Subject: Robot for platform mounting above moulding and die-casting machines

Hello,

We equip moulding and die-casting plants. We need a six-axis industrial robot arm that stands on a platform behind the machine, reaches down into it, lifts parts out and swings them to the next station. We expect to sell 400 a year.

It must carry 150 kg, centred 300 mm ahead of the tool flange and up to 200 mm off its axis, with 4.0 m reach to the wrist centre. The wrist must get 2.4 m below the platform. We need 300° of swing at 90°/s, 80°/s at the two arm joints, 130°/s at the wrist joints, and 0.2 mm repeatability.

The robot itself may weigh 1.8 t. The platform's front edge lies 400 mm ahead of the swing axis, and the foot, with its plugs, may cover 1.25 x 0.8 m. There are eight M24 anchors at 400 mm radius, in pairs 15° apart about the diagonals, and two 25 mm guide sleeves at the same radius on the front diagonals. Grippers fit ISO 9409-1-125. Our control cabinet's cables end in size 24 B and 10 B connectors. Supply is 400 V, with 2.2 kW average in our handling cycle.

Expect spray, oil mist and 5 to 45 °C. Drives, gears and electrical connections need IP67. If control fails at full speed and load, the swing and both arm joints must still stop mechanically. A fitter must be able to free each joint at the robot with the drives off.

The maker has machining, gear hobbing (no tooth grinding), lathes for 1 m lengths, sheet metal, welding and electronics assembly, and buys from foundries, forges, plastics and rubber moulders, spring makers and drive suppliers.

Regards,
Head of Automation

---

## What the shelf asks of the arm

Gravity loads the shoulder most with the arm stretched out level. The payload weighs 150 × 9.81 = 1,472 N and hangs 1,210 + 2,102 + 480 = 3,792 mm from the shoulder, which makes 5,600 N m. With the links' estimated masses the shoulder bears about 14,000 N m. One more kilogram at the wrist adds 32 N m, so the wrist must be light.

The second case is an overrun at full speed. I estimate 10.7 kJ at the swing, 4.9 kJ at the shoulder and 1.8 kJ at the elbow.

## Getting past the platform's edge

| Choice | Taken | Alternative | Why it loses |
|---|---|---|---|
| Shoulder | 690 ahead of the swing axis, 530 up | Above the base | Leaned to 160°, the arm's near side lies about 60 behind the shoulder at platform height, so an edge at 400 needs the shoulder at least 460 ahead |
| Gravity | Coil-spring balancer | Counterweight | 6,600 N m at a 0.6 m lever needs 1,120 kg, against 1.8 t for the whole robot |
| Axes 5 and 6 | Motors in the wrist | Motors behind the elbow, long shafts | A 40 mm shaft 1.6 m long under 286 N m winds up enough to move the load 3 mm |
| Axes 4 and 5 | Offset spur trains | Coaxial reducers | At axis 4 the train leaves the centre free for cables, and at axis 5 it lets the motor lie inside the wrist; the price is play, too much of it in the last stage |

Reach is 690 + 1,210 + √(200² + 2,093²) = 4,002 mm. With the lower arm leaned to 160° and the forearm hanging, the wrist centre is 2,709 below the foot.

## Taking weight off the shoulder

Two nested springs pull through a 60 mm rod on a pin 230 from the shoulder axis. Their rates are 29 and 31 N/mm and their preload is 14 kN. With the arm level they are 273 mm further compressed and pull 30 kN at a 219 mm lever: 6,600 N m. The drive keeps 7,400 there, and an estimated 8,400 in its own worst pose. At full stroke the pull is 41 kN and the outer wire bears 710 MPa.

## Six drives

Rated torque is the motor's stall torque × ratio × 0.8; peak is 2.5 times that.

| Axis | Load, N m | Rated / peak, N m | Ratio | Top speed | Motor rpm |
|---|---|---|---|---|---|
| 1 | acceleration only | 5,880 / 14,700 | 193 | 100°/s | 3,220 |
| 2 | 8,400 at worst (estimate) | 8,890 / 22,200 | 292.5 | 90°/s | 4,390 |
| 3 | about 6,500 (estimate) | 7,490 / 18,700 | 292.5 | 90°/s | 4,390 |
| 4 | about 810 | 1,180 / 2,950 | 134.6 | 200°/s | 4,490 |
| 5 | about 810 | 990 / 2,480 | 112.9 | 150°/s | 2,820 |
| 6 | 1,472 × 0.2 = 294 | 400 / 1,000 | 126 | 210°/s | 4,410 |

The motors run to 4,500 rpm, which limits the ratios of axes 2, 3, 4 and 6. Axes 1, 2, 3 and 6 use bought cycloidal reducers with their own main bearings. On axis 1 a spur pair of 22 and 114 teeth comes before the reducer, so that the motor stands clear of its hollow centre. Reducers 2 and 3 allow 17,500 and 12,250 N m for starts and stops, so the controller must stay below these; the peaks are for emergency stops.

The shoulder's output is held by twenty M16 screws on a 280 circle. At 127 kN each and 0.12 friction they carry 43,000 N m.

Axes 4 and 5 share two spur stages and the last pinion. Teeth are hobbed and then hardened, and each pinion is picked to its wheel by tooth thickness.

## Structure

The lower arm is a hollow box about 340 × 218 with 10 mm walls. Peak shoulder torque puts roughly 25 MPa in its middle. The forearm tube is 177 across with 8 mm walls. Tube and extension together are 1,285 long, so they are two castings joined at a collar; the lathe takes 1,000.

## Stops that spend themselves

On axis 1 a steel pin under the frame meets a lug on the base. It withstands the drive's peak, 14,700 / 0.297 = 49 kN against the 250 kN that bend it, and in an overrun it bends and is renewed.

Axes 2 and 3 squeeze a steel ring inside a rubber cushion. The ring bears 22,200 / 0.238 = 93 kN, and in an overrun it flattens, taking an estimated 5.4 kJ. The stops of axes 2 and 3 lie about 2° beyond the working range. Axis 1 has only 0.7°, so its controller limits must be drawn in; the brief's 300° leave room for that.

## Pieces and how they are made

At 400 a year, sand-casting patterns pay and dies for large castings do not.

| Family | Material | Process | What it asks of the shape |
|---|---|---|---|
| Base, frame, arms, tube shaft, barrels, brackets, rod guide, piston, tilt housing | ductile iron | sand cast, milled or turned | 3 mm stock on faces, core openings |
| Wrist fork and covers | aluminium A356 | sand cast, milled | long threads |
| Gears, pinion shafts | 16MnCr5 | turned, hobbed, case-hardened | run-out for the hob |
| Tool flange, tilt hub, eye, pins | 42CrMo4 | turned, milled or drilled | round blanks |
| Cable sleeve and tube, wear sleeve, eye spacer | C45 | turned, seal tracks hardened | lead-in cones |
| Balancer rod | hardened shaft steel | sawn, drilled, chromed | soft core for threads |
| Springs | spring steel | coiled hot, peened | ground ends |
| Lids and plates | S235 | laser | flat |
| Cable saddles | DC01 | laser, bent | one hat section |
| Crush rings | S355 | sawn tube | stock tube size |
| Cushions | NBR | moulded | draft |
| Gaskets | foam | die cut | 3 mm sheet in 2 mm rebates |
| Oval cover | acetal | laser | flat |
| Two circuit boards | FR4 | etched, soldered | 90 across, to fit their round boss |

Motors, reducers, bearings, seals, connectors and cable entries are bought.

## Fourteen cables and five joints to cross

Power and signals enter by a plate at the foot's rear. Eight cables rise through the 58 mm bore of axis 1. The harness loops into the shoulder, climbs inside the lower arm, passes the elbow and enters the forearm through a second 58 mm bore. It is gripped on both sides of every axis that it crosses. The loops at shoulder and elbow are 510 and 540 long and need 490.

A round boss on the frame holds two boards. One reads the resolvers and, with a battery, counts turns through a power cut. The other has six brake-release buttons. Timers that let each press open the brake for one short pulse only, on every axis but the swing, aren't in the model yet.

## Building and servicing it

1. Reducer 1 goes into the frame, the frame onto the base.
2. Shoulder reducer, lower arm and motor 2 follow.
3. The balancer is closed in a guarded press, hung in its brackets and pinned to the arm.
4. The arm house is built with its gears and hoisted on; then the extension and the finished wrist.
5. The harness is drawn in last, with its plugs on.

Motors 1 to 4 come off from outside, and motor 5 once the wrist's cable cover is off; motor 6 comes out with its reducer. Each takes its joint's brake with it, so the joint must be secured beforehand. Every gear case has filling and draining plugs. Reamed holes in each pair of links take a gauge pin for calibration.

## Check against the brief

| Target | Verdict |
|---|---|
| 400 a year | the processes suit it; machine hours for about 8 robots a week have to be summed |
| 150 kg at the stated offsets | to be tested; axis 2 is at 94% of rated torque |
| 4.0 m reach; 2.4 m down | met: 4,002 and 2,709 mm |
| 300° swing; speeds | swing met: 340°, and still over 300° once the limits are drawn in; the motors' rpm allows 100, 90 and at least 150°/s, but their torque at that rpm has to be checked on their curves |
| 0.2 mm repeatability | missed where the load on a wrist gear reverses; elsewhere to be tested |
| 1.8 t | met as drawn: 1,590 kg, which leaves 210 for the changes below |
| 1.25 × 0.8 m at the foot | met: 1,127 × 720 mm with plugs |
| Platform edge | met straight ahead: the leaned arm passes it by about 230 mm |
| Anchors, guides, flange, connectors | met: eight M24 at 400 mm in pairs 15° apart, two 25 mm holes, ISO 9409-1-125, 24 B and 10 B |
| 400 V; 2.2 kW | voltage met; consumption to be tested |
| IP67; 5 to 45 °C | to be tested |
| Mechanical stops | missed at the shoulder if its drive pushes on; swing and elbow to be tested |
| Freeing a joint | met only while the cabinet's 24 V is on; a stop or a power cut opens it, so the buttons must get a feed of their own; the pulse's length is to be tested |

Of the weak spots only the open cable ways can stay; the other three must change:

- Unground teeth leave 3.6 arcmin of play at axis 4 and 4.3 at axis 5. The latter is 0.6 mm at the load, 480 mm out. As 0.2 / 480 is only 1.4 arcmin, the last stage of both axes must become a bought reducer with play well below that, hollow at axis 4. It must also take over most of the ratio, so that little of the play in the spur stages ahead of it reaches the load; each kilogram this adds at the wrist takes 32 N m of the shoulder's small reserve.
- The crush ring takes too little if a failed control keeps the shoulder's drive pushing: 93 kN over the 35 mm that the ring gives adds 3.3 kJ to the overrun's 4.9, and these 8.2 stand against 5.4. It must be cut from a larger, thicker tube, whose size has to be worked out with that push and proved by crushing; the castings around it need more room and metal.
- The cable ways in base and lower arm are open and drain; the rooms with drives, gears and connections are shut.
- The balancer carries only part of the weight, so a freed shoulder sinks, or rises when the arm is folded and empty, and must be secured first; elbow and wrist have no balancer and sink too. This is why the brake board must get timers that cut each press to a short pulse, so that the joint moves in small steps; the pulse's length has to be tested at full load and empty, with a hoist to catch the arm and a strap to hold it down where it rises.

The model that follows still lacks the two reducers, the larger crush ring, the timers, the buttons' own feed and the narrower limits of axis 1, and all these changes hold up its release, as do the test of the pulse and a new sum of the shoulder's load with the two reducers.

design.py (build123d, millimetres) builds the pieces and their assembly, and ends with product, the parts list, where each made piece names the folder of its shop programs. Its other words: bodies: what moves as one, the first standing still; joins: how the copies of a body hold; joints: a tree, each at 0 in the pose drawn; loops: pins that close a linkage; couples: gears, screws, belts and cables; springs: their two ends; cables: drawn only; order: each copy with the way it comes from, and how far; show: about six seconds of the product at work; stands: false if it is held, hung or bolted down; mounted: what a wall, door or bench holds; yearly: how many are made in a year; spec: the ratings, loads, sizes and flows of such a product; drives: what moves each axis; tools: tool points with their payload. Part 1 of 5:

FILE: design.py
"""Shelf-mounted six-axis industrial robot: 4.0 m reach, 150 kg payload.

The arm points to -x and its left side is -y. Every joint is drawn at its zero.
"""

import math
from functools import cache
from typing import NamedTuple

from build123d import *


# ---------------------------------------------------------------- kinds of feature
# "way" is the direction that a face looks in, "level" its coordinate on that axis,
# and a "spot" the two other coordinates, in the order x, y, z.

PITCH = {3: 0.5, 4: 0.7, 5: 0.8, 6: 1, 8: 1.25, 10: 1.5, 12: 1.75, 16: 2, 20: 1.5, 24: 3, 36: 3}  # M20 and M36 are fine
CORE_DRILL = {3: 2.5, 4: 3.3, 5: 4.2, 6: 5, 8: 6.8, 10: 8.5, 12: 10.2, 16: 14, 20: 18.5, 24: 21, 36: 33}
CLEARANCE = {3: 3.4, 4: 4.5, 5: 5.5, 6: 6.6, 8: 9, 10: 11, 12: 13.5, 16: 17.5}
HEAD = {3: 5.5, 4: 7, 5: 8.5, 6: 10, 8: 13, 10: 16, 12: 18, 16: 24}  # ISO 4762
SOCKET = {3: 2.5, 4: 3, 5: 4, 6: 5, 8: 6, 10: 8, 12: 10, 16: 14}
COUNTERBORE = {5: 10, 6: 11, 8: 15, 10: 18, 12: 20, 16: 26}
DRILL_POINT = 118
STOCK = 3  # left on a casting wherever it is machined
LEAD = 1  # chamfer at the mouth of a seat
RELIEF = 7  # counterbore that clears the run-out of a stud's thread


def sign(way):
    return 1 if way[0] == "+" else -1


def opposite(way):
    return "+-"[way[0] == "+"] + way[1]


def point(way, level, spot=(0, 0)):
    xyz = list(spot)
    xyz.insert("XYZ".index(way[-1]), level)
    return Vector(xyz)


def facing(way, level, spot=(0, 0), turn=0):
    """The place on a face whose z looks out of that face."""
    return Location(Plane(point(way, level, spot), (0, 1, 0) if way[1] == "X" else (1, 0, 0), point(way, sign(way)))) * Rot(0, 0, turn)


def polar(radius, angle, centre=(0, 0)):
    return (centre[0] + radius * math.cos(math.radians(angle)), centre[1] + radius * math.sin(math.radians(angle)))


def circle_of(count, pitch_circle, centre=(0, 0), first=0):
    return [polar(pitch_circle / 2, first + 360 * k / count, centre) for k in range(count)]


def grid_of(us, vs):
    return [(u, v) for u in us for v in vs]


class Holes(NamedTuple):
    """Like holes that start on one face. A tapped hole has its thread's d and depth."""

    name: str
    way: str
    level: float
    spots: list
    d: float
    depth: float
    kind: str = "drill"  # or "tap", "ream"
    through: bool = False

    @property
    def drill(self):
        return {"drill": self.d, "tap": CORE_DRILL.get(self.d), "ream": self.d - 0.2}[self.kind]

    @property
    def drilled(self):
        """How deep the drill's full diameter goes in a blind hole."""
        return self.depth + {"drill": 0, "tap": math.ceil(2.5 * PITCH.get(self.d, 0)), "ream": 0.6}[self.kind]


class Pocket(NamedTuple):
    """A milled round face or seat: the metal within d, from level up to height, goes."""

    name: str
    way: str
    level: float
    spots: list
    d: float
    height: float = STOCK
    open: float = 0  # the diameter within which there is nothing to cut
    fit: bool = False  # H7, with a lead-in
    cored: bool = False  # cast to within STOCK of its size
    boss: float = 0  # the diameter of a journal that stays standing in it


class Land(NamedTuple):
    """A milled flat between two opposite corners."""

    name: str
    way: str
    level: float
    low: tuple
    high: tuple
    height: float = STOCK
    corner: float = 10  # the cutter's radius


class Bolts(NamedTuple):
    """Screws whose heads bear at level and that clamp grip of metal."""

    name: str
    way: str
    level: float
    spots: list
    m: int
    length: int
    grip: float
    button: bool = False

    @property
    def clear(self):
        return Holes(self.name, self.way, self.level, self.spots, CLEARANCE[self.m], self.grip, through=True)

    @property
    def clear_from_joint(self):
        return self.clear._replace(way=opposite(self.way), level=self.joint)

    @property
    def joint(self):
        return self.level - sign(self.way) * self.grip

    @property
    def tapped(self):
        return Holes(self.name, self.way, self.joint, self.spots, self.m, math.ceil(self.length - self.grip + 1.5 * PITCH[self.m]), "tap")

    def tapped_through(self, thickness):
        return self.tapped._replace(depth=thickness, through=True)

    def sunk(self, height):
        return Pocket(self.name + " counterbores", self.way, self.level, self.spots, COUNTERBORE[self.m], height)


class Dowels(NamedTuple):
    """ISO 2338 pins, half in each piece of a joint; the piece that is put on comes from way."""

    name: str
    way: str
    level: float
    spots: list
    d: int = 8
    length: int = 16

    @property
    def below(self):
        return Holes(self.name, self.way, self.level, self.spots, self.d, self.length / 2 + 1, "ream")

    @property
    def above(self):
        return self.below._replace(way=opposite(self.way))


class Gear(NamedTuple):
    """Spur teeth of 20 degrees, from z0 to z1 of their piece; backlash comes off each tooth's thickness."""

    module: float
    teeth: int
    z0: float
    z1: float
    shift: float = 0
    backlash: float = 0.08

    @property
    def pitch(self):
        return self.module * self.teeth / 2

    @property
    def tip(self):
        return self.pitch + self.module * (1 + self.shift)

    @property
    def root(self):
        return self.pitch - self.module * (1.25 - self.shift)


class Motor(NamedTuple):
    """A flanged AC servo with brake and resolver."""

    square: float
    length: float
    flange: float
    pilot: float
    pitch_circle: float
    m: int
    screw: int
    shaft: float
    reach: float
    torque: float
    kg: float
    plugs: tuple  # the threads of its power and its signal socket

    def bolts(self, way, level, spot=(0, 0)):
        """Its four screws, where it stands on a face that looks way."""
        return Bolts("Motor screws", way, level + sign(way) * self.flange, circle_of(4, self.pitch_circle, spot, 45), self.m, self.screw, self.flange)

    @property
    def end_screw(self):
        """The screw that draws an input gear onto the shaft's end, which is tapped to DIN 332."""
        m, length, grip = (10, 25, 10) if self.shaft > 24 else (5, 10, 3)
        return Bolts("Input gear screw", "+Z", self.reach + grip, [(0, 0)], m, length, grip)


class Reducer(NamedTuple):
    """A two-stage cycloidal reducer with its main bearings; lengths count from the case's seat toward the output."""

    spigot: float
    spigot_length: float
    flange: float
    thickness: float
    nose: float
    output: float
    face: float
    pilot: float
    case_screws: tuple  # count, pitch circle, thread, length
    output_screws: tuple  # count, pitch circle, thread, length, grip
    ratio: float
    kg: float

    def case_bolts(self, way, level, spot=(0, 0)):
        count, pitch_circle, m, length = self.case_screws
        return Bolts("Reducer case screws", way, level + sign(way) * self.thickness, circle_of(count, pitch_circle, spot), m, length, self.thickness)

    def output_bolts(self, way, level, spot=(0, 0)):
        count, pitch_circle, m, length, grip = self.output_screws
        return Bolts("Reducer output screws", way, level + sign(way) * (self.face + grip), circle_of(count, pitch_circle, spot, 180 / count), m, length, grip)

    def case_dowel(self, way, level, spot=(0, 0)):
        count, pitch_circle, *_ = self.case_screws
        return Dowels("Reducer case dowel", way, level, [polar(pitch_circle / 2, 180 / count, spot)])

    def output_dowel(self, way, level, spot=(0, 0)):
        """It stands in the link that the output is screwed to."""
        return Dowels("Reducer output dowel", opposite(way), level + sign(way) * self.face, [polar(self.output / 2 - 8, 0, spot)])


class Saddle(NamedTuple):
    """A bent strap: its inside, and each cable's place (across, up) from the middle of it."""

    piece: str
    span: float
    height: float
    lay: dict

    @property
    def pitch(self):
        return self.span + 25


class Clamp(NamedTuple):
    """A saddle on a face; across is the angle of the line between its two screws."""

    saddle: Saddle
    way: str
    level: float
    spot: tuple
    across: float

    @property
    def bolts(self):
        return Bolts("Clamp screws", self.way, self.level + sign(self.way) * CLAMP_SHEET, circle_of(2, self.saddle.pitch, self.spot, self.across), 6, 12, CLAMP_SHEET)


class Entry(NamedTuple):
    """A split frame with slit grommets that seals and grips cables which have their plugs on; sizes and spots count from its middle."""

    way: str
    level: float
    spot: tuple
    size: tuple
    window: tuple
    screws: list
    lay: dict

    @property
    def bolts(self):
        return Bolts("Cable entry screws", self.way, self.level + sign(self.way) * ENTRY_HEIGHT, [(self.spot[0] + u, self.spot[1] + v) for u, v in self.screws], 5, 30, ENTRY_HEIGHT)


class Train(NamedTuple):
    """The three spur stages of axis 4 or 5: the output wheel, and the spots of the shafts and the motor about it."""

    wheel: Gear
    second: tuple
    first: tuple
    motor: tuple

    @property
    def shafts(self):
        return [self.first, self.second]


class Buffer(NamedTuple):
    """A stop's cushion and crush ring, on a pad that looks way, at a radius and an angle about its axis."""

    way: str
    level: float
    centre: tuple
    radius: float
    angle: float

    @property
    def spot(self):
        return polar(self.radius, self.angle, self.centre)

    @property
    def place(self):
        return Location(Plane(point("Y", self.level, self.spot), point("Y", 0, polar(1, self.angle)), point("Y", sign(self.way))))

    @property
    def bolts(self):
        return Bolts("Buffer screws", self.way, self.level + sign(self.way) * (BUFFER_HEIGHT + LID), circle_of(2, BUFFER_PITCH, self.spot, self.angle), 6, 55, BUFFER_HEIGHT + LID)


class ScrewPlug(NamedTuple):
    """DIN 908, on a sealing ring to DIN 7603 A."""

    d: int
    pitch: float
    thread: float
    collar: float
    height: float
    socket: float
    ring: float
    ring_thickness: float


def heading(a, b):
    return math.degrees(math.atan2(b[1] - a[1], b[0] - a[0]))


def flipped(spots):
    """The same spots, on a piece that faces the other way."""
    return [(u, -v) for u, v in spots]


def rim_spots(discs, inset, count, start=0.0):
    """Evenly spaced spots round a hull, inset from its edge."""
    edge = hull(discs, inset).outer_wire()
    return [(round(p.X, 1), round(p.Y, 1)) for p in edge.positions([(k + start) / count for k in range(count)])]


def hull(discs, inset=0):
    """The outline that is drawn tight round discs (u, v, radius), which are listed anticlockwise."""
    discs = [(u, v, r - inset) for u, v, r in discs]
    pairs = list(zip(discs, discs[1:] + discs[:1]))
    normals = [math.degrees(math.atan2(b[1] - a[1], b[0] - a[0]) - math.acos((a[2] - b[2]) / math.dist(a[:2], b[:2]))) for a, b in pairs]
    edges = []
    for k, (a, b) in enumerate(pairs):
        sweep = (normals[k] - normals[k - 1]) % 360
        edges.append(Edge.make_three_point_arc(*(polar(a[2], normals[k] - sweep * f, a) for f in (1, 0.5, 0))))
        edges.append(Edge.make_line(polar(a[2], normals[k], a), polar(b[2], normals[k], b)))
    return Face(Wire(edges))


def meeting(a, ra, b, rb):
    """The spot that lies ra from a and rb from b, to the right of the line from a to b."""
    span = math.dist(a, b)
    return polar(ra, heading(a, b) - math.degrees(math.acos((ra**2 + span**2 - rb**2) / (2 * ra * span))), a)


# ---------------------------------------------------------------- skeleton
SHOULDER = (-690, 530)  # x, z of axis 2
LOWER_ARM = 1210
ELBOW_RISE = 200
FOREARM = 2093
FLANGE_REACH = 180
ELBOW = (0, -ELBOW_RISE)  # axis 3, seen from axis 4
CRANK, CRANK_ANGLE = 230, 20  # the balancer's pin, behind and above axis 2
EYE = polar(CRANK, CRANK_ANGLE)
PIVOT, BALANCER_Y = (165, 780), 270
EYE_DISTANCE = math.dist(PIVOT, (SHOULDER[0] + EYE[0], SHOULDER[1] + EYE[1]))
BALANCER_PITCH = math.degrees(math.asin((PIVOT[1] - SHOULDER[1] - EYE[1]) / EYE_DISTANCE))

AT_FLOOR = Location()
AT_SHOULDER = Pos(SHOULDER[0], 0, SHOULDER[1])
AT_HOUSE = AT_SHOULDER * Pos(0, 0, LOWER_ARM + ELBOW_RISE)
AT_WRIST = AT_HOUSE * Pos(-FOREARM, 0, 0)
AT_BALANCER = Pos(PIVOT[0], BALANCER_Y, PIVOT[1]) * Rot(0, -BALANCER_PITCH, 0)

# ---------------------------------------------------------------- bought drives
BIG_MOTOR = Motor(176, 286, 20, 114.3, 200, 12, 35, 28, 58, 38, 29, (23, 17))  # axes 1 and 2
ELBOW_MOTOR = BIG_MOTOR._replace(length=232, torque=32, kg=25)
WRIST_MOTOR = Motor(130, 216, 14, 110, 145, 8, 25, 19, 46, 11, 12, (17, 17))  # axes 4 and 5, sold with its pinion
TOOL_MOTOR = Motor(100, 150, 10, 80, 115, 6, 20, 16, 30, 4, 5.5, (15, 15))
MOTOR_PLUG, PLUG_GRIP, PLUG_GAP = {23: (28, 70), 17: (22, 50), 15: (19, 42)}, 10, 9  # by its thread: across, long; how far its nut screws on; between two nuts
PILOT_HEIGHT = 7  # of every motor's and reducer's pilot
REDUCER_1 = Reducer(410, 50, 486, 28, 380, 340, 91, 220, (24, 446, 16, 55), (18, 270, 16, 60, 33), 37.3, 112)
REDUCER_2 = Reducer(350, 75, 400, 28, 345, 320, 58, 200, (24, 376, 12, 50), (20, 280, 16, 60, 35), 292.5, 84)
REDUCER_3 = Reducer(282, 75, 330, 25, 280, 256, 57, 150, (24, 306, 10, 45), (16, 220, 16, 60, 35), 292.5, 50)
REDUCER_6 = Reducer(134, 34, 168, 16, 130, 110, 38, 30, (12, 150, 8, 30), (10, 60, 10, 25, 10), 126, 7)  # its output screws hold 1,300 N m
O_RING_CORD, O_RING_DEPTH = 3, 2.5  # the cord, and the depth of its grooves
OIL_PLUG, SMALL_PLUG, PLUG_BOSS = ScrewPlug(20, 1.5, 14, 25, 4, 10, 24, 1.5), ScrewPlug(10, 1, 8, 14, 3, 5, 13.5, 1), 17  # and the radius of a cast boss for the first
OIL_PORTS_6, PORT_FACE = (105, 285), 83  # reducer 6 is filled and drained through the rim of its flange: angles, and the radius of their flats

# ---------------------------------------------------------------- gears
CENTRE_WHEEL, AXIS_1_PINION = Gear(2.5, 114, 0, 24), Gear(2.5, 22, 0, 28)
# Axes 4 and 5 share their first two stages and their last pinion; z counts from the gear case's floor, but the motor pinion's from the motor's face.
# The last stage's flanks bear 970 MPa at rated and 1,530 at peak torque, its roots 420 at peak.
GEAR_WALL, GEAR_JOINT, GEAR_SPAN = 27, 36, 72  # motor face to floor; floor to cover joint; floor to the cover's bearings
# The flanks are hobbed to size and then hardened, since no machine here grinds teeth. Each pinion is picked to its wheel by tooth thickness, for a mean backlash of 0.10 in the last stage and 0.08 before it.
# Of the 0.10, run-out takes 0.05 at worst, the bored centres 0.01, and the fork at 5 C 0.015. The lost motion is 3.6 minutes of arc at axis 4 and 4.3 at axis 5
FINE_PLAY, LAST_PLAY = 0.04, 0.05  # off each tooth
MOTOR_PINION = Gear(1.5, 17, GEAR_WALL + 3, GEAR_WALL + 19, 0, FINE_PLAY)
FIRST_WHEEL, FIRST_PINION = Gear(1.5, 97, 4, 18, 0, FINE_PLAY), Gear(2, 17, 45, 71, 0, FINE_PLAY)
SECOND_WHEEL, SECOND_PINION = Gear(2, 97, 46, 70, 0, FINE_PLAY), Gear(4, 15, 2, 46, 0.3, LAST_PLAY)
ROLL_WHEEL, TILT_WHEEL = (Gear(4, count, 3, 43, -0.3, LAST_PLAY) for count in (62, 52))
FIRST_SPAN, SECOND_SPAN = MOTOR_PINION.pitch + FIRST_WHEEL.pitch, FIRST_PINION.pitch + SECOND_WHEEL.pitch
WHEEL_SEAT, FIRST_HUB, PRESS = 28, 26, 0.04  # bore and top of the first wheel's hub, and the interference of a press fit
SECOND_SEAT, SHRINK = 50, 0.07  # the second wheel is shrunk on hot; the fit alone holds 1,100 N m, against 714 at peak
KEY = (8, 7, 20, 4)  # DIN 6885 A: width, height, length, depth in the shaft
KEYWAY = 3.3  # depth in the hub
PINION_BORE = BIG_MOTOR.shaft - PRESS  # shrunk hot onto the keyed shaft of motor 1

# ---------------------------------------------------------------- bearings and seals: bore, outside, width
GEAR_BEARING = (25, 47, 15)  # 32005 X
# Its cups are pressed into seats that are bored in case and cover from their two dowels, and stay tight in light alloy at 80 C; its cones bear 80 to 150 MPa of hoop stress.
CUP_SEAT, CONE_SEAT, CUP_SHOULDER, CONE_ROOM = GEAR_BEARING[1] - 0.03, GEAR_BEARING[0] + 0.012, 41, 17.5  # N7; m5; the bore that clears cone and cage, and its depth
FRONT_BEARING, REAR_BEARING = (140, 210, 45), (120, 180, 38)  # 32028 X, 32024 X
TILT_BEARING = (100, 140, 25)  # 32920
PIVOT_BEARING = (40, 80, 28)  # BS2-2208-2RS
# Each lip runs on a hardened, plunge-ground track, and is led onto it by a shallow cone.
SLEEVE_SEAL, FRONT_SEAL, TILT_SEAL, HUB_SEAL, WIPER = (70, 90, 10), (190, 220, 15), (100, 120, 10), (115, 140, 12), (60, 72, 7)
SEAL_LEAD = (2.5, 8)  # that cone's rise and length
SHIM = 0.5  # each pair of tapered bearings is set by a shim, picked in steps of 0.05 about this size
GEAR_SHIM, ROLL_SHIM, TILT_SHIM = (CUP_SHOULDER, 47), (120, 150), (100, 120)
ROD_BUSH = (60.06, 65, 40)
GASKET, REBATE, GASKET_WIDTH, GASKET_CORNER = 3, 2, 8, 10  # closed-cell foam, squeezed by a third when its plate lies on the metal

# ---------------------------------------------------------------- harness
AXES = range(1, 7)
WIRE = {"brakes": 9, "bus": 9, **{f"power {n}": 13 if n < 4 else 10 for n in AXES}, **{f"signal {n}": 9 for n in AXES}}  # across each cable
CLAMP_SHEET, CLAMP_WIDTH, CLAMP_FOOT, ENTRY_HEIGHT = 2, 20, 17, 17
TRUNK = Saddle("Harness clamp", 33, 25.5, {"power 3": (10, -6.5), "signal 3": (2.5, 1.5), "power 4": (11.5, 6), "signal 4": (-3, 8.5),
                                          "power 5": (-1.5, -8), "signal 5": (-6.5, 0), "power 6": (-11.5, -8), "signal 6": (-12, 7)})
BRANCH = Saddle("Wrist harness clamp", 19, 18.5, {"power 5": (4.5, 4.5), "signal 5": (5, -5), "power 6": (-4.5, -4.5), "signal 6": (-5, 5)})


def plug_holes(way, level, spots, depth):
    return Holes("Plugs M20 x 1.5", way, level, spots, 20, depth, "tap", through=True)


def plug_seats(way, level, spots):
    """The spot faces that the plugs' rings seal on."""
    return Pocket("Plug seats", way, level, spots, 2 * PLUG_BOSS + 2)


def oil_ports(way, level, spots, wall):
    return plug_seats(way, level, spots), plug_holes(way, level, spots, wall)


def gauge_hole(way, level, spot, depth, d=10, through=False):
    """One of the two reamed holes, one in each link, that a gauge pin passes when their axis stands at zero"""
    return Holes("Gauge hole", way, level, [spot], d, depth, "ream", through)


def cup_seats(way, floor, spots, above=0):
    """The seats of the pinion shafts' bearings in a wall whose metal stands by above over the floor."""
    return [Pocket("Room for the cones", way, floor - sign(way) * CONE_ROOM, spots, CUP_SHOULDER, CONE_ROOM + above),
            Pocket("Cup seats", way, floor - sign(way) * GEAR_BEARING[2], spots, CUP_SEAT, GEAR_BEARING[2] + above, fit=True)]


# ---------------------------------------------------------------- base
FOOT_X, FOOT_Y, FOOT_HALF, FOOT_RIB = 380, 360, 128, 24  # corner of the footprint; half a foot's width across its diagonal
SOLE, FOOT_TOP, BASE_TOP = 12, 48, 205
BASE_DRUM = [(0, SOLE), (341, SOLE, 4), (335, 136, 10), (292, 140, 6), (280, 194, 8), (200, 199, 5), (196, BASE_TOP + STOCK), (0, BASE_TOP + STOCK)]
BASE_ROOM = [(0, SOLE + 14), (326, SOLE + 14, 8), (321, 122, 14), (277, 126, 10), (268, 177, 20), (186, 177, 16), (168, 169), (0, 169)]
BASE_RIB_ANGLES = [s * (22.5 + 15 * k) for k in range(9) for s in (1, -1)]  # from straight ahead
FOOT_CROWN = [(0, 0), (540, 0), (540, 56), (420, 90, 30), (338, 130, 20), (0, 130)]
ANCHOR_RADIUS, ANCHOR_SPREAD, ANCHOR_TOP = 400, 7.5, 68  # eight M24 anchor bolts
ANCHORS = [polar(ANCHOR_RADIUS, a + s * ANCHOR_SPREAD) for a in (45, 135, 225, 315) for s in (1, -1)]
NOTCH = [(-360, 50), (-268, 50, 25), (-232, 215), (-360, 215)]  # for the drain hose, 150 wide
NOTCH_HALF = 75
BOX_PLAN = [(240, -130), (336, -177, 30), (426, -235, 40), (614, -235, 14), (614, 235, 14), (426, 235, 40), (336, 177, 30), (240, 130)]
BOX_ROOM = [(200, -100), (343, -168, 30), (430, -225, 30), (600, -225, 12), (600, 225, 12), (430, 225, 30), (343, 168, 30), (200, 100)]
BOX_END, BOX_FACE, LID, PLATE = 642, 614, 3, 5
LID_PLAN = [(345, -181, 10), (426, -234, 40), (BOX_END, -234, 12), (BOX_END, 234, 12), (426, 234, 40), (345, 181, 10)]
LID_OPENING, LID_CORNER = ((400, -190), (590, 190)), 40
LID_BOLTS = Bolts("Lid screws", "+Z", BASE_TOP + LID, [*grid_of([440, 520, 600], [-216, 216]), *grid_of([378, 610], [-150, -50, 50, 150])], 6, 12, LID, True)
CONNECTOR_Z, PLATE_SIZE = 100, (360, 130)
PLATE_OPENING, PLATE_CORNER = ((-145, CONNECTOR_Z - 38), (145, CONNECTOR_Z + 38)), 12
PLATE_BOSS_END = 592  # bosses in the box keep the plate's threads blind
PLATE_BOLTS = Bolts("Plate screws", "+X", BOX_FACE + PLATE, grid_of([-166, -83, 0, 83, 166], [CONNECTOR_Z - 54, CONNECTOR_Z + 54]), 6, 16, PLATE)
# Bulkhead housings to EN 175301-801, sizes 24 B and 10 B: spot, the four holes' pitch, window.
POWER_SOCKET, SIGNAL_SOCKET = ((66, CONNECTOR_Z), (130, 32), (108, 35)), ((-84, CONNECTOR_Z), (32, 83), (35, 60))
SOCKETS = {"Power connector": POWER_SOCKET, "Signal connector": SIGNAL_SOCKET}
CONNECTOR_BOLTS = Bolts("Connector screws", "+X", BOX_FACE + PLATE + 5, [(y + u * a / 2, z + v * b / 2) for (y, z), (a, b), _ in SOCKETS.values() for u, v in grid_of([-1, 1], [-1, 1])], 4, 10, 5)
EARTH_SPOT, EARTH_FACE, EARTH_LUG, EARTH_WASHER = (480, 168), 184, 1, (6.4, 11, 0.7)  # a ledge under the lid, faced and left bare
# The drum's wall shuts the connectors' box off from the cable way, which is open above and drains through the bottom plate
BASE_ENTRY = Entry("+X", 346, (0, CONNECTOR_Z), (147, 58), (112, 36), grid_of([-65, 65], [-16, 16]),
                   dict(zip(("bus", "brakes", "power 2", "power 1", "power 4", "power 6", "power 3", "power 5"), grid_of([-39, -13, 13, 39], [9, -9]))))
EARTH_BOLT = Bolts("Earth screw", "+Z", EARTH_FACE + EARTH_LUG + EARTH_WASHER[2], [EARTH_SPOT], 6, 12, EARTH_LUG + EARTH_WASHER[2])
BOTTOM_PLATE, BOTTOM_OPENING, DRAINS = 450, 390, circle_of(4, 370)
BOTTOM_BOLTS = Bolts("Bottom screws", "-Z", SOLE - LID, circle_of(8, 422, first=22.5), 6, 10, LID, True)
STOP_RADIUS, STOP_LUG = 297, (240, 332, 24, 230, 250)  # the lug's x, x, half width, eaves, ridge; the pin meets its eaves
GAUGE_1, RIB_TOP = polar(310, BASE_RIB_ANGLES[12] + 180), 193
BASE_PLUG, BASE_PLUG_X, SUMP_X = (0, 183), -258, -100
REDUCER_1_SEAT = BASE_TOP + REDUCER_1.face
CARRIER_1_BOLTS = REDUCER_1.output_bolts("-Z", REDUCER_1_SEAT)
SLEEVE_BORE, SLEEVE_FLANGE, SLEEVE_CORD, SLEEVE_RING_SEAT = 58, 116, 4, 4.5
SLEEVE_BOLTS = Bolts("Sleeve screws", "-Z", CARRIER_1_BOLTS.level - 6, circle_of(4, 96, first=45), 6, 16, 6)
CARRIER_1_DOWEL = REDUCER_1.output_dowel("-Z", REDUCER_1_SEAT)


def widened(opening):
    """The corners of the rebate and the gasket round an opening."""
    return [(u + s * GASKET_WIDTH, v + s * GASKET_WIDTH) for (u, v), s in zip(opening, (-1, 1))]


BASE_CUTS = [
    Pocket("Reducer face", "+Z", BASE_TOP, [(0, 0)], 400, open=214),
    Pocket("Reducer pilot", "+Z", BASE_TOP - 9, [(0, 0)], REDUCER_1.pilot, 9, 64, fit=True, cored=True),
    Land("Lid face", "+Z", BASE_TOP, (336, -246), (654, 246)),
    Land("Lid rebate", "+Z", BASE_TOP - REBATE, *widened(LID_OPENING), REBATE),
    Pocket("Anchor bosses", "+Z", ANCHOR_TOP, ANCHORS, 52),
    Pocket("Feet", "-Z", 0, circle_of(4, 2 * ANCHOR_RADIUS, first=45), 176),
    Pocket("Screw face", "-Z", CARRIER_1_BOLTS.level, [(0, 0)], 328, open=64),
    Pocket("Sleeve bore", "-Z", BASE_TOP - 8, [(0, 0)], SLEEVE_SEAL[0], 25 - SLEEVE_RING_SEAT, 70, fit=True, cored=True),
    Pocket("O-ring seat", "-Z", CARRIER_1_BOLTS.level + SLEEVE_RING_SEAT, [(0, 0)], SLEEVE_SEAL[0] + 1.7 * SLEEVE_CORD, SLEEVE_RING_SEAT, 64),
    Land("Connector face", "+X", BOX_FACE, (-196, 20), (196, 169)),
    Land("Connector rebate", "+X", BOX_FACE - REBATE, *widened(PLATE_OPENING), REBATE),
    CARRIER_1_BOLTS.clear, SLEEVE_BOLTS.tapped, LID_BOLTS.tapped, PLATE_BOLTS.tapped, BOTTOM_BOLTS.tapped_through(14),
    Holes("Anchor holes for M24", "+Z", ANCHOR_TOP, ANCHORS, 26, ANCHOR_TOP, through=True),
    Holes("Guide sleeve holes", "-Z", 0, [polar(ANCHOR_RADIUS, a) for a in (135, 225)], 25, 24, "ream"),
    Pocket("Earth face", "+Z", EARTH_FACE, [EARTH_SPOT], 34),
    plug_seats("-X", BASE_PLUG_X, [BASE_PLUG]), Holes("Drain plug M20 x 1.5", "-X", BASE_PLUG_X, [BASE_PLUG], 20, 16, "tap"),
    Holes("Oil way", "-X", BASE_PLUG_X + 20, [BASE_PLUG], 12, SUMP_X - BASE_PLUG_X - 14), Holes("Oil way", "+Z", BASE_TOP - 9, [(SUMP_X, 0)], 10, BASE_TOP - 9 - BASE_PLUG[1]),
    EARTH_BOLT.tapped, BASE_ENTRY.bolts.tapped, CARRIER_1_DOWEL.below, gauge_hole("+Z", RIB_TOP, GAUGE_1, 14),
]

# ---------------------------------------------------------------- stops of axes 2 and 3, 2 degrees beyond the controller's limits
# A horn on one link squeezes a buffer against an abutment on the other. The steel ring in the rubber bears the drive's peak torque, 93 kN, and in an overrun is flattened and then renewed:
# at 125 to 200 kN over 35 of stroke it takes 5.4 kJ, against 4.9 of axis 2 and 1.8 of axis 3 at full speed, reach and load. Horns and abutments then bear 190 MPa at most.
CRUSH_RING, BUFFER_HEIGHT, BUFFER_PITCH = (60.3, 12.5), 42, 28  # seamless tube: across, wall
BUFFER, BUFFER_PLATE = (68, 62, 83), (66, 50, 66)  # along the radius; inner and outer width
SHOULDER_STOP, ELBOW_STOP, STOP_HALF = 238, 218, 29  # radii; half the depth of horns and abutments
FRAME_BUFFER = Buffer("+Y", 93, SHOULDER, SHOULDER_STOP, -36.5)
SHOULDER_HORNS, SHOULDER_ROOTS, STOP_TOP = [(46, 77), (-27.5, 4)], [((46, 89), -25), ((-47, 4), 0)], 143  # angles about axis 2, from the rear upward; a root's left face


def horn(centre, radius, angles):
    return sector(centre, radius - STOP_HALF, radius + STOP_HALF, angles)


# ---------------------------------------------------------------- frame
DECK, GEAR_ROOF, MOTOR_1_PAD = 410, 393, 382
FRAME_DRUM = [(0, REDUCER_1_SEAT - STOCK), (244, REDUCER_1_SEAT - STOCK), (241, DECK - 3, 22), (0, DECK - 3)]
FRAME_SIDE = [(*SHOULDER, 207), (-420, 447, 150), (-115, 337, 40), (-235, 552, 150)]  # the beam, seen from the side
SIDE_Y, SIDE_SLANT = -146, 7  # the beam's left face at axis 2, and how it splays toward the rear
FRAME_WALL = 12
REDUCER_2_SEAT, MOTOR_2_SEAT = 47, -62
MOTOR_RING = [(0, MOTOR_2_SEAT + 3), (166, MOTOR_2_SEAT + 3, 18), (183, -200), (0, -200)]
MOTOR_1_SPOT = polar(CENTRE_WHEEL.pitch + AXIS_1_PINION.pitch, -47)
MOTOR_1_BOLTS, MOTOR_2_BOLTS = BIG_MOTOR.bolts("+Z", DECK, MOTOR_1_SPOT), BIG_MOTOR.bolts("-Y", MOTOR_2_SEAT, SHOULDER)
CASE_1_BOLTS, CASE_2_BOLTS = REDUCER_1.case_bolts("-Z", REDUCER_1_SEAT), REDUCER_2.case_bolts("+Y", REDUCER_2_SEAT, SHOULDER)
CENTRE_WHEEL_Z = REDUCER_1_SEAT + 58
CENTRE_BOLTS = Bolts("Wheel screws", "+Z", 14, circle_of(8, 104), 8, 30, 14)
POST_FACE, POST_TOP, POST_HALF = 240, 690, 72  # from the balancer's middle; height; half width
BRACKET_BOLTS = Bolts("Bracket screws", "+Y", POST_FACE + 30, grid_of([-34, 34], [-115, -180]), 16, 55, 30)  # from the pivot
BRACKET_DOWELS = Dowels("Bracket dowels", "+Y", POST_FACE, grid_of([-50, 50], [-148]), 16, 32)  # they take the springs' pull
FRAME_CLAMP = Clamp(TRUNK, "+Z", 350, (-335, 135), 60)
OUTRIGGER = [(60, 300), (250, 300, 30), (507, 470, 50), (507, POST_TOP, 8), (460, POST_TOP, 8), (460, 590, 70), (310, 472, 120), (60, 440)]
OUTRIGGER_ROOM = [(96, 311, 10), (248, 311, 20), (496, 476, 30), (496, 596, 12), (314, 461, 120), (96, 433, 10)]  # a closed box, which the springs twist
HEEL = [(-130, 350), (16, 350), (16, DECK - 4), (-80, 420, 110), (-92, 590), (-130, 590)]  # leads the beam's back into the deck
GAUGE_2, STOP_SOCKET = (228, 72), (50, 100)  # radius, angle; across, deep
BOARD_SPOT, BOARD_FACE, BOARD_ROOM = (-250, 508), -285, 116
SIDE_BOSSES = [(-520, 352, 17), (-440, 352, 22), (-345, 352, 17)]
SIDE_ENTRY = Entry("-Y", -188, (-425, 535), (42, 76), (32, 44), grid_of([0], [-30, 30]), {"power 2": (0, -10), "signal 2": (0, 10)})
FRAME_ENTRY = Entry("+Y", -86, (-140, 545), (58, 147), (36, 112), grid_of([-16, 16], [-65, 65]),
                    dict(zip(("signal 6", "signal 5", "signal 4", "signal 3", "power 2", "bus", "brakes", "signal 1"), grid_of([-9, 9], [-39, -13, 13, 39]))))
FORK_PADS, FORK_PAD_Y, FORK_PAD_Z = (-130, 15), 264, 332  # pockets for a fork lift are screwed to both sides
LEFT_PAD, LEFT_LUG = (-15, 90, -250), (100, 138, -322, 299, 360)  # x, x, y; x, x, y, z, z
# The robot is lifted folded, with axis 2 at -40 and axis 3 at 70, under a spreader whose slings pass outside the upper arm. The three eyes to DIN 580 then bear 780, 390 and 430 kg,
# of the 1,290, 500 and 500 that they may at 45 degrees; with the arm upright the first bears 1,230.
LIFTING_EYES = [((-660, 9), 802, 24), ((GAUGE_1[0], -262), LEFT_LUG[4] + 2, 16), ((PIVOT[0] + 117, 486), 630, 16)]  # spot, level, thread
EYE_BOLTS = {16: (35, 27), 24: (50, 36)}  # collar, shank
SHOULDER_PLUGS, DECK_PLUG = [polar(144, a, SHOULDER) for a in (-66, 100)], (-70, 150)
CASE_1_DOWEL, CASE_2_DOWEL = REDUCER_1.case_dowel("-Z", REDUCER_1_SEAT), REDUCER_2.case_dowel("+Y", REDUCER_2_SEAT, SHOULDER)
STOP_SEAT, MOTOR_1_BOSS = REDUCER_1_SEAT + STOP_SOCKET[1], (160, 380)
BOARD_BOLTS = Bolts("Cover screws", "+Z", 20, circle_of(8, 138, first=22.5), 5, 30, 20)
FRAME_CUTS = [
    Pocket("Reducer 1 face", "-Z", REDUCER_1_SEAT, [(0, 0)], 492, open=404),
    Pocket("Reducer 1 pilot", "-Z", REDUCER_1_SEAT + 28, [(0, 0)], REDUCER_1.spigot, 28, 410, fit=True, cored=True),
    Pocket("Stop pin face", "-Z", REDUCER_1_SEAT, [(-STOP_RADIUS, 0)], 98),
    Pocket("Stop pin socket", "-Z", STOP_SEAT, [(-STOP_RADIUS, 0)], *STOP_SOCKET, fit=True, cored=True),
    Land("Motor 1 face", "+Z", DECK, (MOTOR_1_SPOT[0] - 98, MOTOR_1_SPOT[1] - 98), (MOTOR_1_SPOT[0] + 98, MOTOR_1_SPOT[1] + 98)),
    Pocket("Motor 1 pilot", "+Z", DECK - 9, [MOTOR_1_SPOT], BIG_MOTOR.pilot, 9, 66, fit=True, cored=True),
    Pocket("Seal face", "+Z", DECK, [(0, 0)], 116, open=76),
    Pocket("Seal seat", "+Z", DECK - SLEEVE_SEAL[2], [(0, 0)], SLEEVE_SEAL[1], SLEEVE_SEAL[2], 76, fit=True, cored=True),
    Pocket("Reducer 2 face", "+Y", REDUCER_2_SEAT, [SHOULDER], 406, open=344),
    Pocket("Reducer 2 pilot", "+Y", REDUCER_2_SEAT - 28, [SHOULDER], REDUCER_2.spigot, 28, 350, fit=True, cored=True),
    Land("Right post", "+Y", BALANCER_Y + POST_FACE, (PIVOT[0] - 85, 555), (PIVOT[0] + 85, 705)),
    Land("Left post", "-Y", BALANCER_Y - POST_FACE, (PIVOT[0] - 85, 555), (PIVOT[0] + 85, 705)),
    Pocket("Motor 2 face", "-Y", MOTOR_2_SEAT, [SHOULDER], 250, open=108),
    Pocket("Motor 2 pilot", "-Y", MOTOR_2_SEAT + 9, [SHOULDER], BIG_MOTOR.pilot, 9, 66, fit=True, cored=True),
    Pocket("Board cover face", "-Y", BOARD_FACE, [BOARD_SPOT], 156, open=BOARD_ROOM),
    CASE_1_BOLTS.tapped, CASE_2_BOLTS.tapped, CASE_1_DOWEL.below, CASE_2_DOWEL.below, MOTOR_1_BOLTS.tapped, MOTOR_2_BOLTS.tapped,
    Holes("Thread relief", "-Z", STOP_SEAT, [(-STOP_RADIUS, 0)], 25, RELIEF), Holes("Stop pin", "-Z", STOP_SEAT + RELIEF, [(-STOP_RADIUS, 0)], 24, 34, "tap"),
    *(holes._replace(way=way, level=BALANCER_Y + sign(way) * POST_FACE, spots=[(PIVOT[0] + u, PIVOT[1] + v) for u, v in holes.spots]) for holes in (BRACKET_BOLTS.tapped, BRACKET_DOWELS.below) for way in ("+Y", "-Y")),
    FRAME_BUFFER.bolts.tapped, FRAME_CLAMP.bolts.tapped, SIDE_ENTRY.bolts.tapped, FRAME_ENTRY.bolts.tapped,
    Holes("Board cover screws", "-Y", BOARD_FACE, [(BOARD_SPOT[0] + u, BOARD_SPOT[1] + v) for u, v in BOARD_BOLTS.spots], 5, 12, "tap"),
    Holes("Fork lift pads", "+Y", FORK_PAD_Y, [(x + u, FORK_PAD_Z) for x in FORK_PADS for u in (-25, 25)], 16, 20, "tap"),
    Holes("Fork lift pads", "-Y", LEFT_PAD[2], [((LEFT_PAD[0] + LEFT_PAD[1]) / 2 + u, FORK_PAD_Z) for u in (-25, 25)], 16, 20, "tap"),
    *(cut for spot, level, m in LIFTING_EYES for cut in (Pocket(f"Eye seat M{m}", "+Z", level, [spot], EYE_BOLTS[m][0] + 7), Holes("Lifting eye", "+Z", level, [spot], m, EYE_BOLTS[m][1] + 3, "tap"))),
    gauge_hole("-Z", LEFT_LUG[3], GAUGE_1, LEFT_LUG[4] - LEFT_LUG[3], through=True),
    Holes("Gauge pin's way", "-Y", SHOULDER_ROOTS[0][1], [polar(*GAUGE_2, SHOULDER)], 14, STOP_TOP - 50 - SHOULDER_ROOTS[0][1]), gauge_hole("+Y", STOP_TOP, polar(*GAUGE_2, SHOULDER), 52, through=True),
    Holes("Dress boss", "-Y", -236, [MOTOR_1_BOSS], 10, 12, "tap"),
    *oil_ports("-Y", MOTOR_2_SEAT - 3, SHOULDER_PLUGS, 31), *oil_ports("+Z", DECK, [DECK_PLUG], DECK - GEAR_ROOF),
    *(Holes("Fork lift bosses", "-Y", SIDE_Y - 16 - (x - SHOULDER[0]) * math.tan(math.radians(SIDE_SLANT)), [(x, z)], 16, 24, "tap") for x, z, _ in SIDE_BOSSES),
]

# ---------------------------------------------------------------- balancer; x runs to the rear along the barrel, from its pivot
BARREL, BARREL_WALL, BARREL_RING, BARREL_PILOT = 182, 7, 205, 172  # radii
BARREL_FRONT, BARREL_JOINT, BARREL_REAR, SPRING_FLOOR = -474, 36, 594, -452
PISTON_FACE, PISTON_RADIUS, SPRING_STEP = 542, 149, 4
# Wound to opposite hands; together 60 N/mm: 14 kN with the arm upright, 41 kN and 710 MPa at most, and 6,600 N m about axis 2 with the arm level
OUTER_SPRING = dict(wire=30, outer=305, active_coils=13, fitted_length=PISTON_FACE - SPRING_FLOOR, free_length=1345)
INNER_SPRING = dict(wire=25, outer=235, active_coils=13.5, fitted_length=PISTON_FACE - SPRING_FLOOR - 2 * SPRING_STEP, free_length=1100)
OUTER_SEAT, INNER_SEAT = (coil["outer"] / 2 - coil["wire"] - 3 for coil in (OUTER_SPRING, INNER_SPRING))  # radii of the steps that centre them
FRONT_BARREL = [(42, BARREL_FRONT - STOCK), (96, BARREL_FRONT - STOCK), (100, BARREL_FRONT + 4, 4), (158, BARREL_FRONT + 6, 12), (BARREL, -428, 30), (BARREL, -38, 12), (BARREL_RING, -14, 10),
                (BARREL_RING, BARREL_JOINT + STOCK), (BARREL_PILOT - STOCK, BARREL_JOINT + STOCK), (BARREL_PILOT - STOCK, 10), (BARREL - BARREL_WALL, -20), (BARREL - BARREL_WALL, -425, 20), (157, SPRING_FLOOR, 5),
                (OUTER_SEAT, SPRING_FLOOR), (OUTER_SEAT - 2, SPRING_FLOOR + SPRING_STEP), (INNER_SEAT, SPRING_FLOOR + SPRING_STEP), (INNER_SEAT - 2, SPRING_FLOOR + 10), (42, SPRING_FLOOR + 10)]
REAR_BARREL = [(160, BARREL_JOINT - 6 - STOCK), (176, BARREL_JOINT - 6 - STOCK), (176, BARREL_JOINT - STOCK), (BARREL_RING, BARREL_JOINT - STOCK), (BARREL_RING, BARREL_JOINT + 16, 3), (BARREL - 2, BARREL_JOINT + 16, 4), (BARREL - 2, 214),
               (BARREL, 220), (BARREL, 566, 12), (162, BARREL_REAR - 4, 12), (106, BARREL_REAR - 2, 4), (102, BARREL_REAR + STOCK), (65, BARREL_REAR + STOCK), (65, 578), (BARREL - BARREL_WALL - 2, 578, 30), (BARREL - BARREL_WALL - 2, 60, 10), (160, 48)]
LIFTING_LUGS, LUG_HEIGHT, LUG_HALF, LUG_HUMP = (-222, 335), 26, 14, 21
BARREL_BOLTS = Bolts("Barrel screws", "+X", BARREL_JOINT + 16, circle_of(16, 388, first=11.25), 8, 30, 16)
GUIDE_BOLTS = Bolts("Rod guide screws", "-X", BARREL_FRONT - 14, circle_of(8, 156, first=22.5), 10, 30, 14)
CAP_BOLTS = Bolts("Cap screws", "+X", BARREL_REAR + PLATE, circle_of(8, 172, first=22.5), 6, 12, PLATE)
CAP = 196
TRUNNION_SHOULDER, ROD_GUIDE = 216, 90
ROD, ROD_START, ROD_END = 60, -EYE_DISTANCE + 80, 548
PISTON_BOLTS = Bolts("Piston screws", "+Z", 22, circle_of(4, 36, first=45), 12, 35, 22 - (ROD_END - PISTON_FACE))
EAR_FACE, EYE_WIDTH, EYE_THREAD = 246, 40, 36
FRONT_BARREL_CUTS = [
    Pocket("Joint face", "+X", BARREL_JOINT, [(0, 0)], 2 * BARREL_RING + 4, open=336),
    Pocket("Pilot bore", "+X", BARREL_JOINT - 8, [(0, 0)], 2 * BARREL_PILOT, 8, 336, fit=True, cored=True),
    Pocket("Rod guide face", "-X", BARREL_FRONT, [(0, 0)], 202, open=84),
    Pocket("Rod guide bore", "-X", SPRING_FLOOR + 11, [(0, 0)], ROD_GUIDE, SPRING_FLOOR + 11 - BARREL_FRONT, ROD_GUIDE, fit=True, cored=True),
    *(cut for way in ("+Y", "-Y") for cut in (
        Pocket("Trunnion end", way, sign(way) * (TRUNNION_SHOULDER + PIVOT_BEARING[2]), [(0, 0)], 56),
        Pocket("Trunnion", way, sign(way) * TRUNNION_SHOULDER, [(0, 0)], 84, PIVOT_BEARING[2], fit=True, boss=PIVOT_BEARING[0] - 0.02))),
    BARREL_BOLTS.tapped, GUIDE_BOLTS.tapped,
]
REAR_BARREL_CUTS = [
    Pocket("Spigot end", "-X", BARREL_JOINT - 6, [(0, 0)], 356, open=318),
    Pocket("Spigot", "-X", BARREL_JOINT, [(0, 0)], 2 * BARREL_RING + 4, 6, fit=True, boss=2 * BARREL_PILOT - 0.3),
    Pocket("Cap face", "+X", BARREL_REAR, [(0, 0)], 212, open=128),
    BARREL_BOLTS.clear_from_joint, CAP_BOLTS.tapped_through(BARREL_REAR - 578),
]
BRACKET_SIDE = [(0, 0, 62), (-52, -195, 18), (52, -195, 18)]
BRACKET_OUT = POST_FACE + 33
BRACKET_CUTS = [
    Land("Foot", "-Y", POST_FACE, (-85, -225), (85, -78)),
    Pocket("Boss face", "-Y", TRUNNION_SHOULDER, [(0, 0)], 130, open=64),
    Pocket("Bearing seat", "-Y", TRUNNION_SHOULDER + PIVOT_BEARING[2], [(0, 0)], PIVOT_BEARING[1] - PRESS, PIVOT_BEARING[2], 64, fit=True, cored=True),
    Land("Screw face", "+Y", BRACKET_BOLTS.level, (-85, -225), (85, -85)),
    Pocket("Cap face", "+Y", BRACKET_OUT, [(0, 0)], 130, open=64),
    Pocket("Cap seat", "+Y", BRACKET_OUT - 8, [(0, 0)], 85 - PRESS, 8, 64, fit=True, cored=True),
    BRACKET_BOLTS.clear, BRACKET_DOWELS.above,
]

# ---------------------------------------------------------------- lower arm, from axis 2
# Sections: rear edge x, z; front edge x, z; inner and outer face y; width of the outer rear bevel.
ARM_ROWS = [(232, 84, -186, -93, 152, 194, 40), (230, 154, -200, -31, 156, 304, 55), (190, 223, -216, 48, 174, 346, 66), (142, 287, -229, 125, 190, 376, 78), (110, 374, -241, 221, 190, 392, 92),
            (99, 470, -243, 337, 190, 400, 97), (107, 585, -234, 520, 190, 408, 97), (118, 750, -219, 730, 190, 417, 97), (126, 850, -209, 860, 192, 422, 97), (134, 950, -200, 960, 250, 422, 92),
            (143, 1040, -191, 1045, 260, 416, 84), (156, 1125, -178, 1130, 264, 400, 62), (163, LOWER_ARM, -164, LOWER_ARM, 264, 372, 40)]
ARM_WALL = 10
ARM_END_WALLS = {3: 16, 4: 16, 5: 14, 6: 11, 26: 11, 27: 14, 28: 17, 29: 18}  # by section: the wall swells where the two recesses open the box
EYE_ROOM, EYE_ROOM_FLOOR, EYE_ROOM_CORNER = [(*EYE, 72), (*polar(400, -30, EYE), 40), (*polar(260, 68, EYE), 40)], EAR_FACE - 8, 20  # for the balancer's eye and rod
SHOULDER_FACE, ELBOW_FACE = REDUCER_2_SEAT + REDUCER_2.face, 262
REDUCER_3_SEAT = ELBOW_FACE - REDUCER_3.face
ARM_TOP = (0, LOWER_ARM)
CARRIER_2_BOLTS, CARRIER_3_BOLTS = REDUCER_2.output_bolts("+Y", REDUCER_2_SEAT), REDUCER_3.output_bolts("+Y", REDUCER_3_SEAT, ARM_TOP)
SHOULDER_HUB = [(0, SHOULDER_FACE - STOCK), (197, SHOULDER_FACE - STOCK, 3), (200, 190, 14), (0, 190)]
ELBOW_HUB = [(0, ELBOW_FACE - STOCK), (168, ELBOW_FACE - STOCK, 3), (167, 346, 14), (142, 376, 10), (0, 376)]
SHOULDER_RECESS = [(0, CARRIER_2_BOLTS.level + STOCK), (168, CARRIER_2_BOLTS.level + STOCK, 4), (176, 440), (0, 440)]
ELBOW_RECESS = [(0, CARRIER_3_BOLTS.level + STOCK), (130, CARRIER_3_BOLTS.level + STOCK, 4), (136, 440), (0, 440)]
ARM_WINDOW, ARM_BOSSES = (-52, 620), grid_of([-122, 18], [545, 695])
ARM_PADS = [(-86, 447, 0, 408), (-62, 262, 80, 398), (-86, 975, 85, 428), (-43, 905, 0, 428)]  # on the outer face: x, z, angle, level
ARM_LEDGE = [(0, 152), (290, 152, 10), (318, 215), (0, 215)]  # round the shoulder, on the inner face
ARM_LEDGE_PLAN = [(-200, 0), (200, 130), (130, 280, 20), (100, 380), (-230, 380), (-228, 200, 40)]
SHOULDER_PAD, ELBOW_PAD = 148, 248
ARM_BUFFERS = [Buffer("-Y", SHOULDER_PAD, (0, 0), SHOULDER_STOP, 128), *(Buffer("-Y", ELBOW_PAD, ARM_TOP, ELBOW_STOP, angle) for angle in (231.5, 282.5))]
# The abutment at the shoulder backs its own buffer, and is the horn for the frame's.
ABUTMENTS = [((137, 152.5), FRAME_BUFFER.level + 3), ((241.5, 252.5), ELBOW_PAD - BUFFER_HEIGHT), ((261.5, 272.5), ELBOW_PAD - BUFFER_HEIGHT)]  # angles, top
ARM_CLAMPS = [Clamp(TRUNK, "+Y", 200, (-40, 35), 5), Clamp(TRUNK, "+Y", 344, (-12, LOWER_ARM - 60), 10)]  # off the axes, so that the loops pass over them and keep their length
CARRIER_2_DOWEL, CARRIER_3_DOWEL = REDUCER_2.output_dowel("+Y", REDUCER_2_SEAT), REDUCER_3.output_dowel("+Y", REDUCER_3_SEAT, ARM_TOP)
GAUGE_3 = (180, -90)
ARM_GAUGES = [(polar(*GAUGE_2), STOP_TOP + 3), (polar(*GAUGE_3, ARM_TOP), ELBOW_PAD)]  # spot, level
ARM_EYES, ARM_EYE_Y = [(122, 1049), (-159, 1070)], 404  # M16, for lifting
WINDOW_SIZE, ARM_SIDE = (56, 96), 190
EYE_PIN_FLOOR = 196
EYE_BOLT = Bolts("Eye pin screw", "+Y", BALANCER_Y + PIVOT_BEARING[2] / 2 + 8, [EYE], 16, 120, BALANCER_Y + PIVOT_BEARING[2] / 2 + 8 - EYE_PIN_FLOOR)

ARM_CUTS = [
    Pocket("Shoulder face", "-Y", SHOULDER_FACE, [(0, 0)], 404, open=194),
    Pocket("Shoulder pilot", "-Y", SHOULDER_FACE + 9, [(0, 0)], REDUCER_2.pilot, 9, 0, fit=True, cored=True),
    Pocket("Elbow face", "-Y", ELBOW_FACE, [ARM_TOP], 292, open=144),
    Pocket("Elbow pilot", "-Y", ELBOW_FACE + 9, [ARM_TOP], REDUCER_3.pilot, 9, 0, fit=True, cored=True),
    Pocket("Shoulder screw face", "+Y", CARRIER_2_BOLTS.level, [(0, 0)], 306, boss=200),
    Pocket("Elbow screw face", "+Y", CARRIER_3_BOLTS.level, [ARM_TOP], 250, boss=190),
    Pocket("Ear face", "+Y", EAR_FACE, [EYE], 80),
    Pocket("Eye pin seat", "+Y", EYE_PIN_FLOOR, [EYE], PIVOT_BEARING[0], EAR_FACE - EYE_PIN_FLOOR, fit=True, cored=True),
    CARRIER_2_BOLTS.clear, CARRIER_3_BOLTS.clear, EYE_BOLT.tapped, *(b.bolts.tapped for b in ARM_BUFFERS),
    *(c.bolts.tapped for c in ARM_CLAMPS), CARRIER_2_DOWEL.below, CARRIER_3_DOWEL.below,
    *(gauge_hole("-Y", level, spot, 12) for spot, level in ARM_GAUGES),
    Holes("Lifting eyes", "+Y", ARM_EYE_Y, ARM_EYES, 16, EYE_BOLTS[16][1] + 3, "tap"),
    Holes("Bracket holes", "-Y", ARM_SIDE, grid_of([-144, -106], [620, 648]), 5, ARM_WALL, "tap", True),
    Holes("Dress bosses", "-Y", 178, ARM_BOSSES, 12, 12, "tap"),
    *(Holes("Dress pads", "+Y", y, circle_of(2, 30, (x, z), a), 6, 10, "tap") for x, z, a, y in ARM_PADS),
]

# ---------------------------------------------------------------- arm house, from axis 4 above the elbow
HOUSE_FRONT, MOTOR_4_SEAT, MOTOR_3_SEAT = -302, 130, 100
ROLL_FLOOR = MOTOR_4_SEAT + GEAR_WALL
ROLL_JOINT = ROLL_FLOOR + GEAR_JOINT
FRONT_BEARING_X = -272  # its front face
HOUSE_BARREL = [(0, HOUSE_FRONT - STOCK), (126, HOUSE_FRONT - STOCK), (127, -276, 5), (122, -270, 4), (124, -205, 60), (118, -150, 60), (120, 150), (0, 150)]
HOUSE_ROOM = [(0, -310), (96, -310), (96, -210, 6), (106, -195, 10), (106, 90, 14), (80, 104), (80, 160), (0, 160)]
HOUSE_FLAT = -106  # the barrel's underside over motor 3
GEAR_CASE = [(5, 30, 160), (-250, 50, 85), (-250, -60, 85), (5, -28, 160)]
GEAR_RIM = 22
MOTOR_4_SPOT = (-250, -46)
ROLL_SECOND = polar(ROLL_WHEEL.pitch + SECOND_PINION.pitch, 194)
ROLL = Train(ROLL_WHEEL, ROLL_SECOND, meeting(ROLL_SECOND, SECOND_SPAN, MOTOR_4_SPOT, FIRST_SPAN), MOTOR_4_SPOT)
ELBOW_RING = [(0, MOTOR_3_SEAT + 3), (160, MOTOR_3_SEAT + 3, 16), (168, REDUCER_3_SEAT + STOCK), (0, REDUCER_3_SEAT + STOCK)]
ELBOW_HORN = (114, 150)  # its angles about axis 3, from the rear upward
TOP_PAD = 143
MOTOR_3_BOSS_END = MOTOR_3_SEAT + 30  # bosses in the reducer's room keep the motor's threads out of the oil
MOTOR_3_BOLTS, MOTOR_4_BOLTS = ELBOW_MOTOR.bolts("-Y", MOTOR_3_SEAT, ELBOW), WRIST_MOTOR.bolts("-X", MOTOR_4_SEAT, MOTOR_4_SPOT)
CASE_3_BOLTS, CASE_3_DOWEL = REDUCER_3.case_bolts("+Y", REDUCER_3_SEAT, ELBOW), REDUCER_3.case_dowel("+Y", REDUCER_3_SEAT, ELBOW)
GEAR_COVER_BOLTS = Bolts("Cover screws", "+X", ROLL_JOINT + 16, rim_spots(GEAR_CASE, GEAR_RIM / 2, 14), 8, 30, 16)
GEAR_COVER_DOWELS = Dowels("Cover dowels", "+X", ROLL_JOINT, rim_spots(GEAR_CASE, GEAR_RIM / 2, 14, 0.5)[3::7])
COVER_FLOOR, COVER_TOP, COVER_BACK = ROLL_FLOOR + GEAR_SPAN, 240, 292
COVER_PLUGS, COVER_PLUG_FACE = [(-262, -82), (-160, 98)], COVER_FLOOR + 15
# It shuts the cable tube's mouth, and with it forearm and wrist; the cables twist between it and the saddle in the forearm
TUBE_ENTRY = Entry("+X", COVER_BACK + 8, (0, 0), (104, 104), (58, 58), grid_of([-42, 42], [-42, 42]), {"power 5": (10, 10), "signal 5": (10, -10), "power 6": (-10, -10), "signal 6": (-10, 10)})
HOUSE_CLAMPS = [Clamp(TRUNK, "-Z", -70, (-256, 160), 0), Clamp(TRUNK, "-Z", -142, (-256, 0), 0), Clamp(BRANCH, "-Z", -170, (168, -205), 90)]
GAUGE_4, GAUGE_SEAT = (127, 225), (108, REDUCER_3_SEAT - 7)  # radius, angle; the two faces of axis 3's seat
RING_BOSS, LOWER_BOSS, SIDE_PAD = polar(146, 225, ELBOW), polar(130, 246, ELBOW), (-155, 75)
ELBOW_PLUGS = [polar(122, -90, ELBOW), polar(134, -58, ELBOW)]
HOUSE_CUTS = [
    Land("Cover face", "+X", ROLL_JOINT, (-345, -198), (175, 200)),
    Pocket("Rear bearing seat", "+X", ROLL_FLOOR - REAR_BEARING[2], [(0, 0)], REAR_BEARING[1] - PRESS, REAR_BEARING[2], 158, fit=True, cored=True),
    *cup_seats("+X", ROLL_FLOOR, ROLL.shafts),
    GEAR_COVER_BOLTS.tapped, GEAR_COVER_DOWELS.below,
    Pocket("Front face", "-X", HOUSE_FRONT, [(0, 0)], 284, open=212),
    Pocket("Seal seat", "-X", FRONT_BEARING_X - 2, [(0, 0)], FRONT_SEAL[1], FRONT_BEARING_X - 2 - HOUSE_FRONT, 202, fit=True, cored=True),
    Pocket("Front bearing seat", "-X", FRONT_BEARING_X + FRONT_BEARING[2], [(0, 0)], FRONT_BEARING[1] - PRESS, FRONT_BEARING[2] + 2, 190, fit=True, cored=True),
    Land("Motor 4 face", "-X", MOTOR_4_SEAT, (MOTOR_4_SPOT[0] - 76, MOTOR_4_SPOT[1] - 76), (MOTOR_4_SPOT[0] + 76, MOTOR_4_SPOT[1] + 76)),
    Pocket("Motor 4 pilot", "-X", MOTOR_4_SEAT + 8, [MOTOR_4_SPOT], WRIST_MOTOR.pilot, 8, 40, fit=True, cored=True),
    MOTOR_4_BOLTS.tapped,
    Pocket("Reducer face", "+Y", REDUCER_3_SEAT, [ELBOW], 338, open=274),
    Pocket("Reducer pilot", "+Y", REDUCER_3_SEAT - 28, [ELBOW], REDUCER_3.spigot, 28, 282, fit=True, cored=True),
    CASE_3_BOLTS.tapped, CASE_3_DOWEL.below,
    Land("Motor 3 face", "-Y", MOTOR_3_SEAT, (-108, ELBOW[1] - 92), (108, ELBOW[1] + 92), corner=31.5),
    Pocket("Motor 3 pilot", "-Y", MOTOR_3_SEAT + 9, [ELBOW], ELBOW_MOTOR.pilot, 9, 66, fit=True, cored=True),
    MOTOR_3_BOLTS.tapped, *oil_ports("-Y", MOTOR_3_SEAT - 12, ELBOW_PLUGS, 39), Holes("Lower boss", "-Y", MOTOR_3_SEAT - 12, [LOWER_BOSS], 8, 12, "tap"),
    Holes("Extra load", "+Z", TOP_PAD, grid_of([-100, 90], [-28, 78]), 12, 16, "tap"),
    Holes("Side bosses", "-Y", -112, [(-165, 66), (-95, 66)], 8, 10, "tap"),
    Holes("Nose boss", "-Y", -127, [(-244, -5)], 8, 8, "tap"), Holes("Ring boss", "-Y", MOTOR_3_SEAT - 2, [RING_BOSS], 8, 10, "tap"),
    Holes("Side pad", "+Y", 112, [SIDE_PAD], 10, 12, "tap"), Holes("Pad's end", "-X", -122, [(-22, TOP_PAD - 13)], 8, 10, "tap"),
    gauge_hole("-Y", GAUGE_SEAT[0], polar(*GAUGE_3, ELBOW), GAUGE_SEAT[1] - GAUGE_SEAT[0], through=True), gauge_hole("-X", HOUSE_FRONT, polar(*GAUGE_4), 12, 8),
    *(c.bolts.tapped for c in HOUSE_CLAMPS),
]
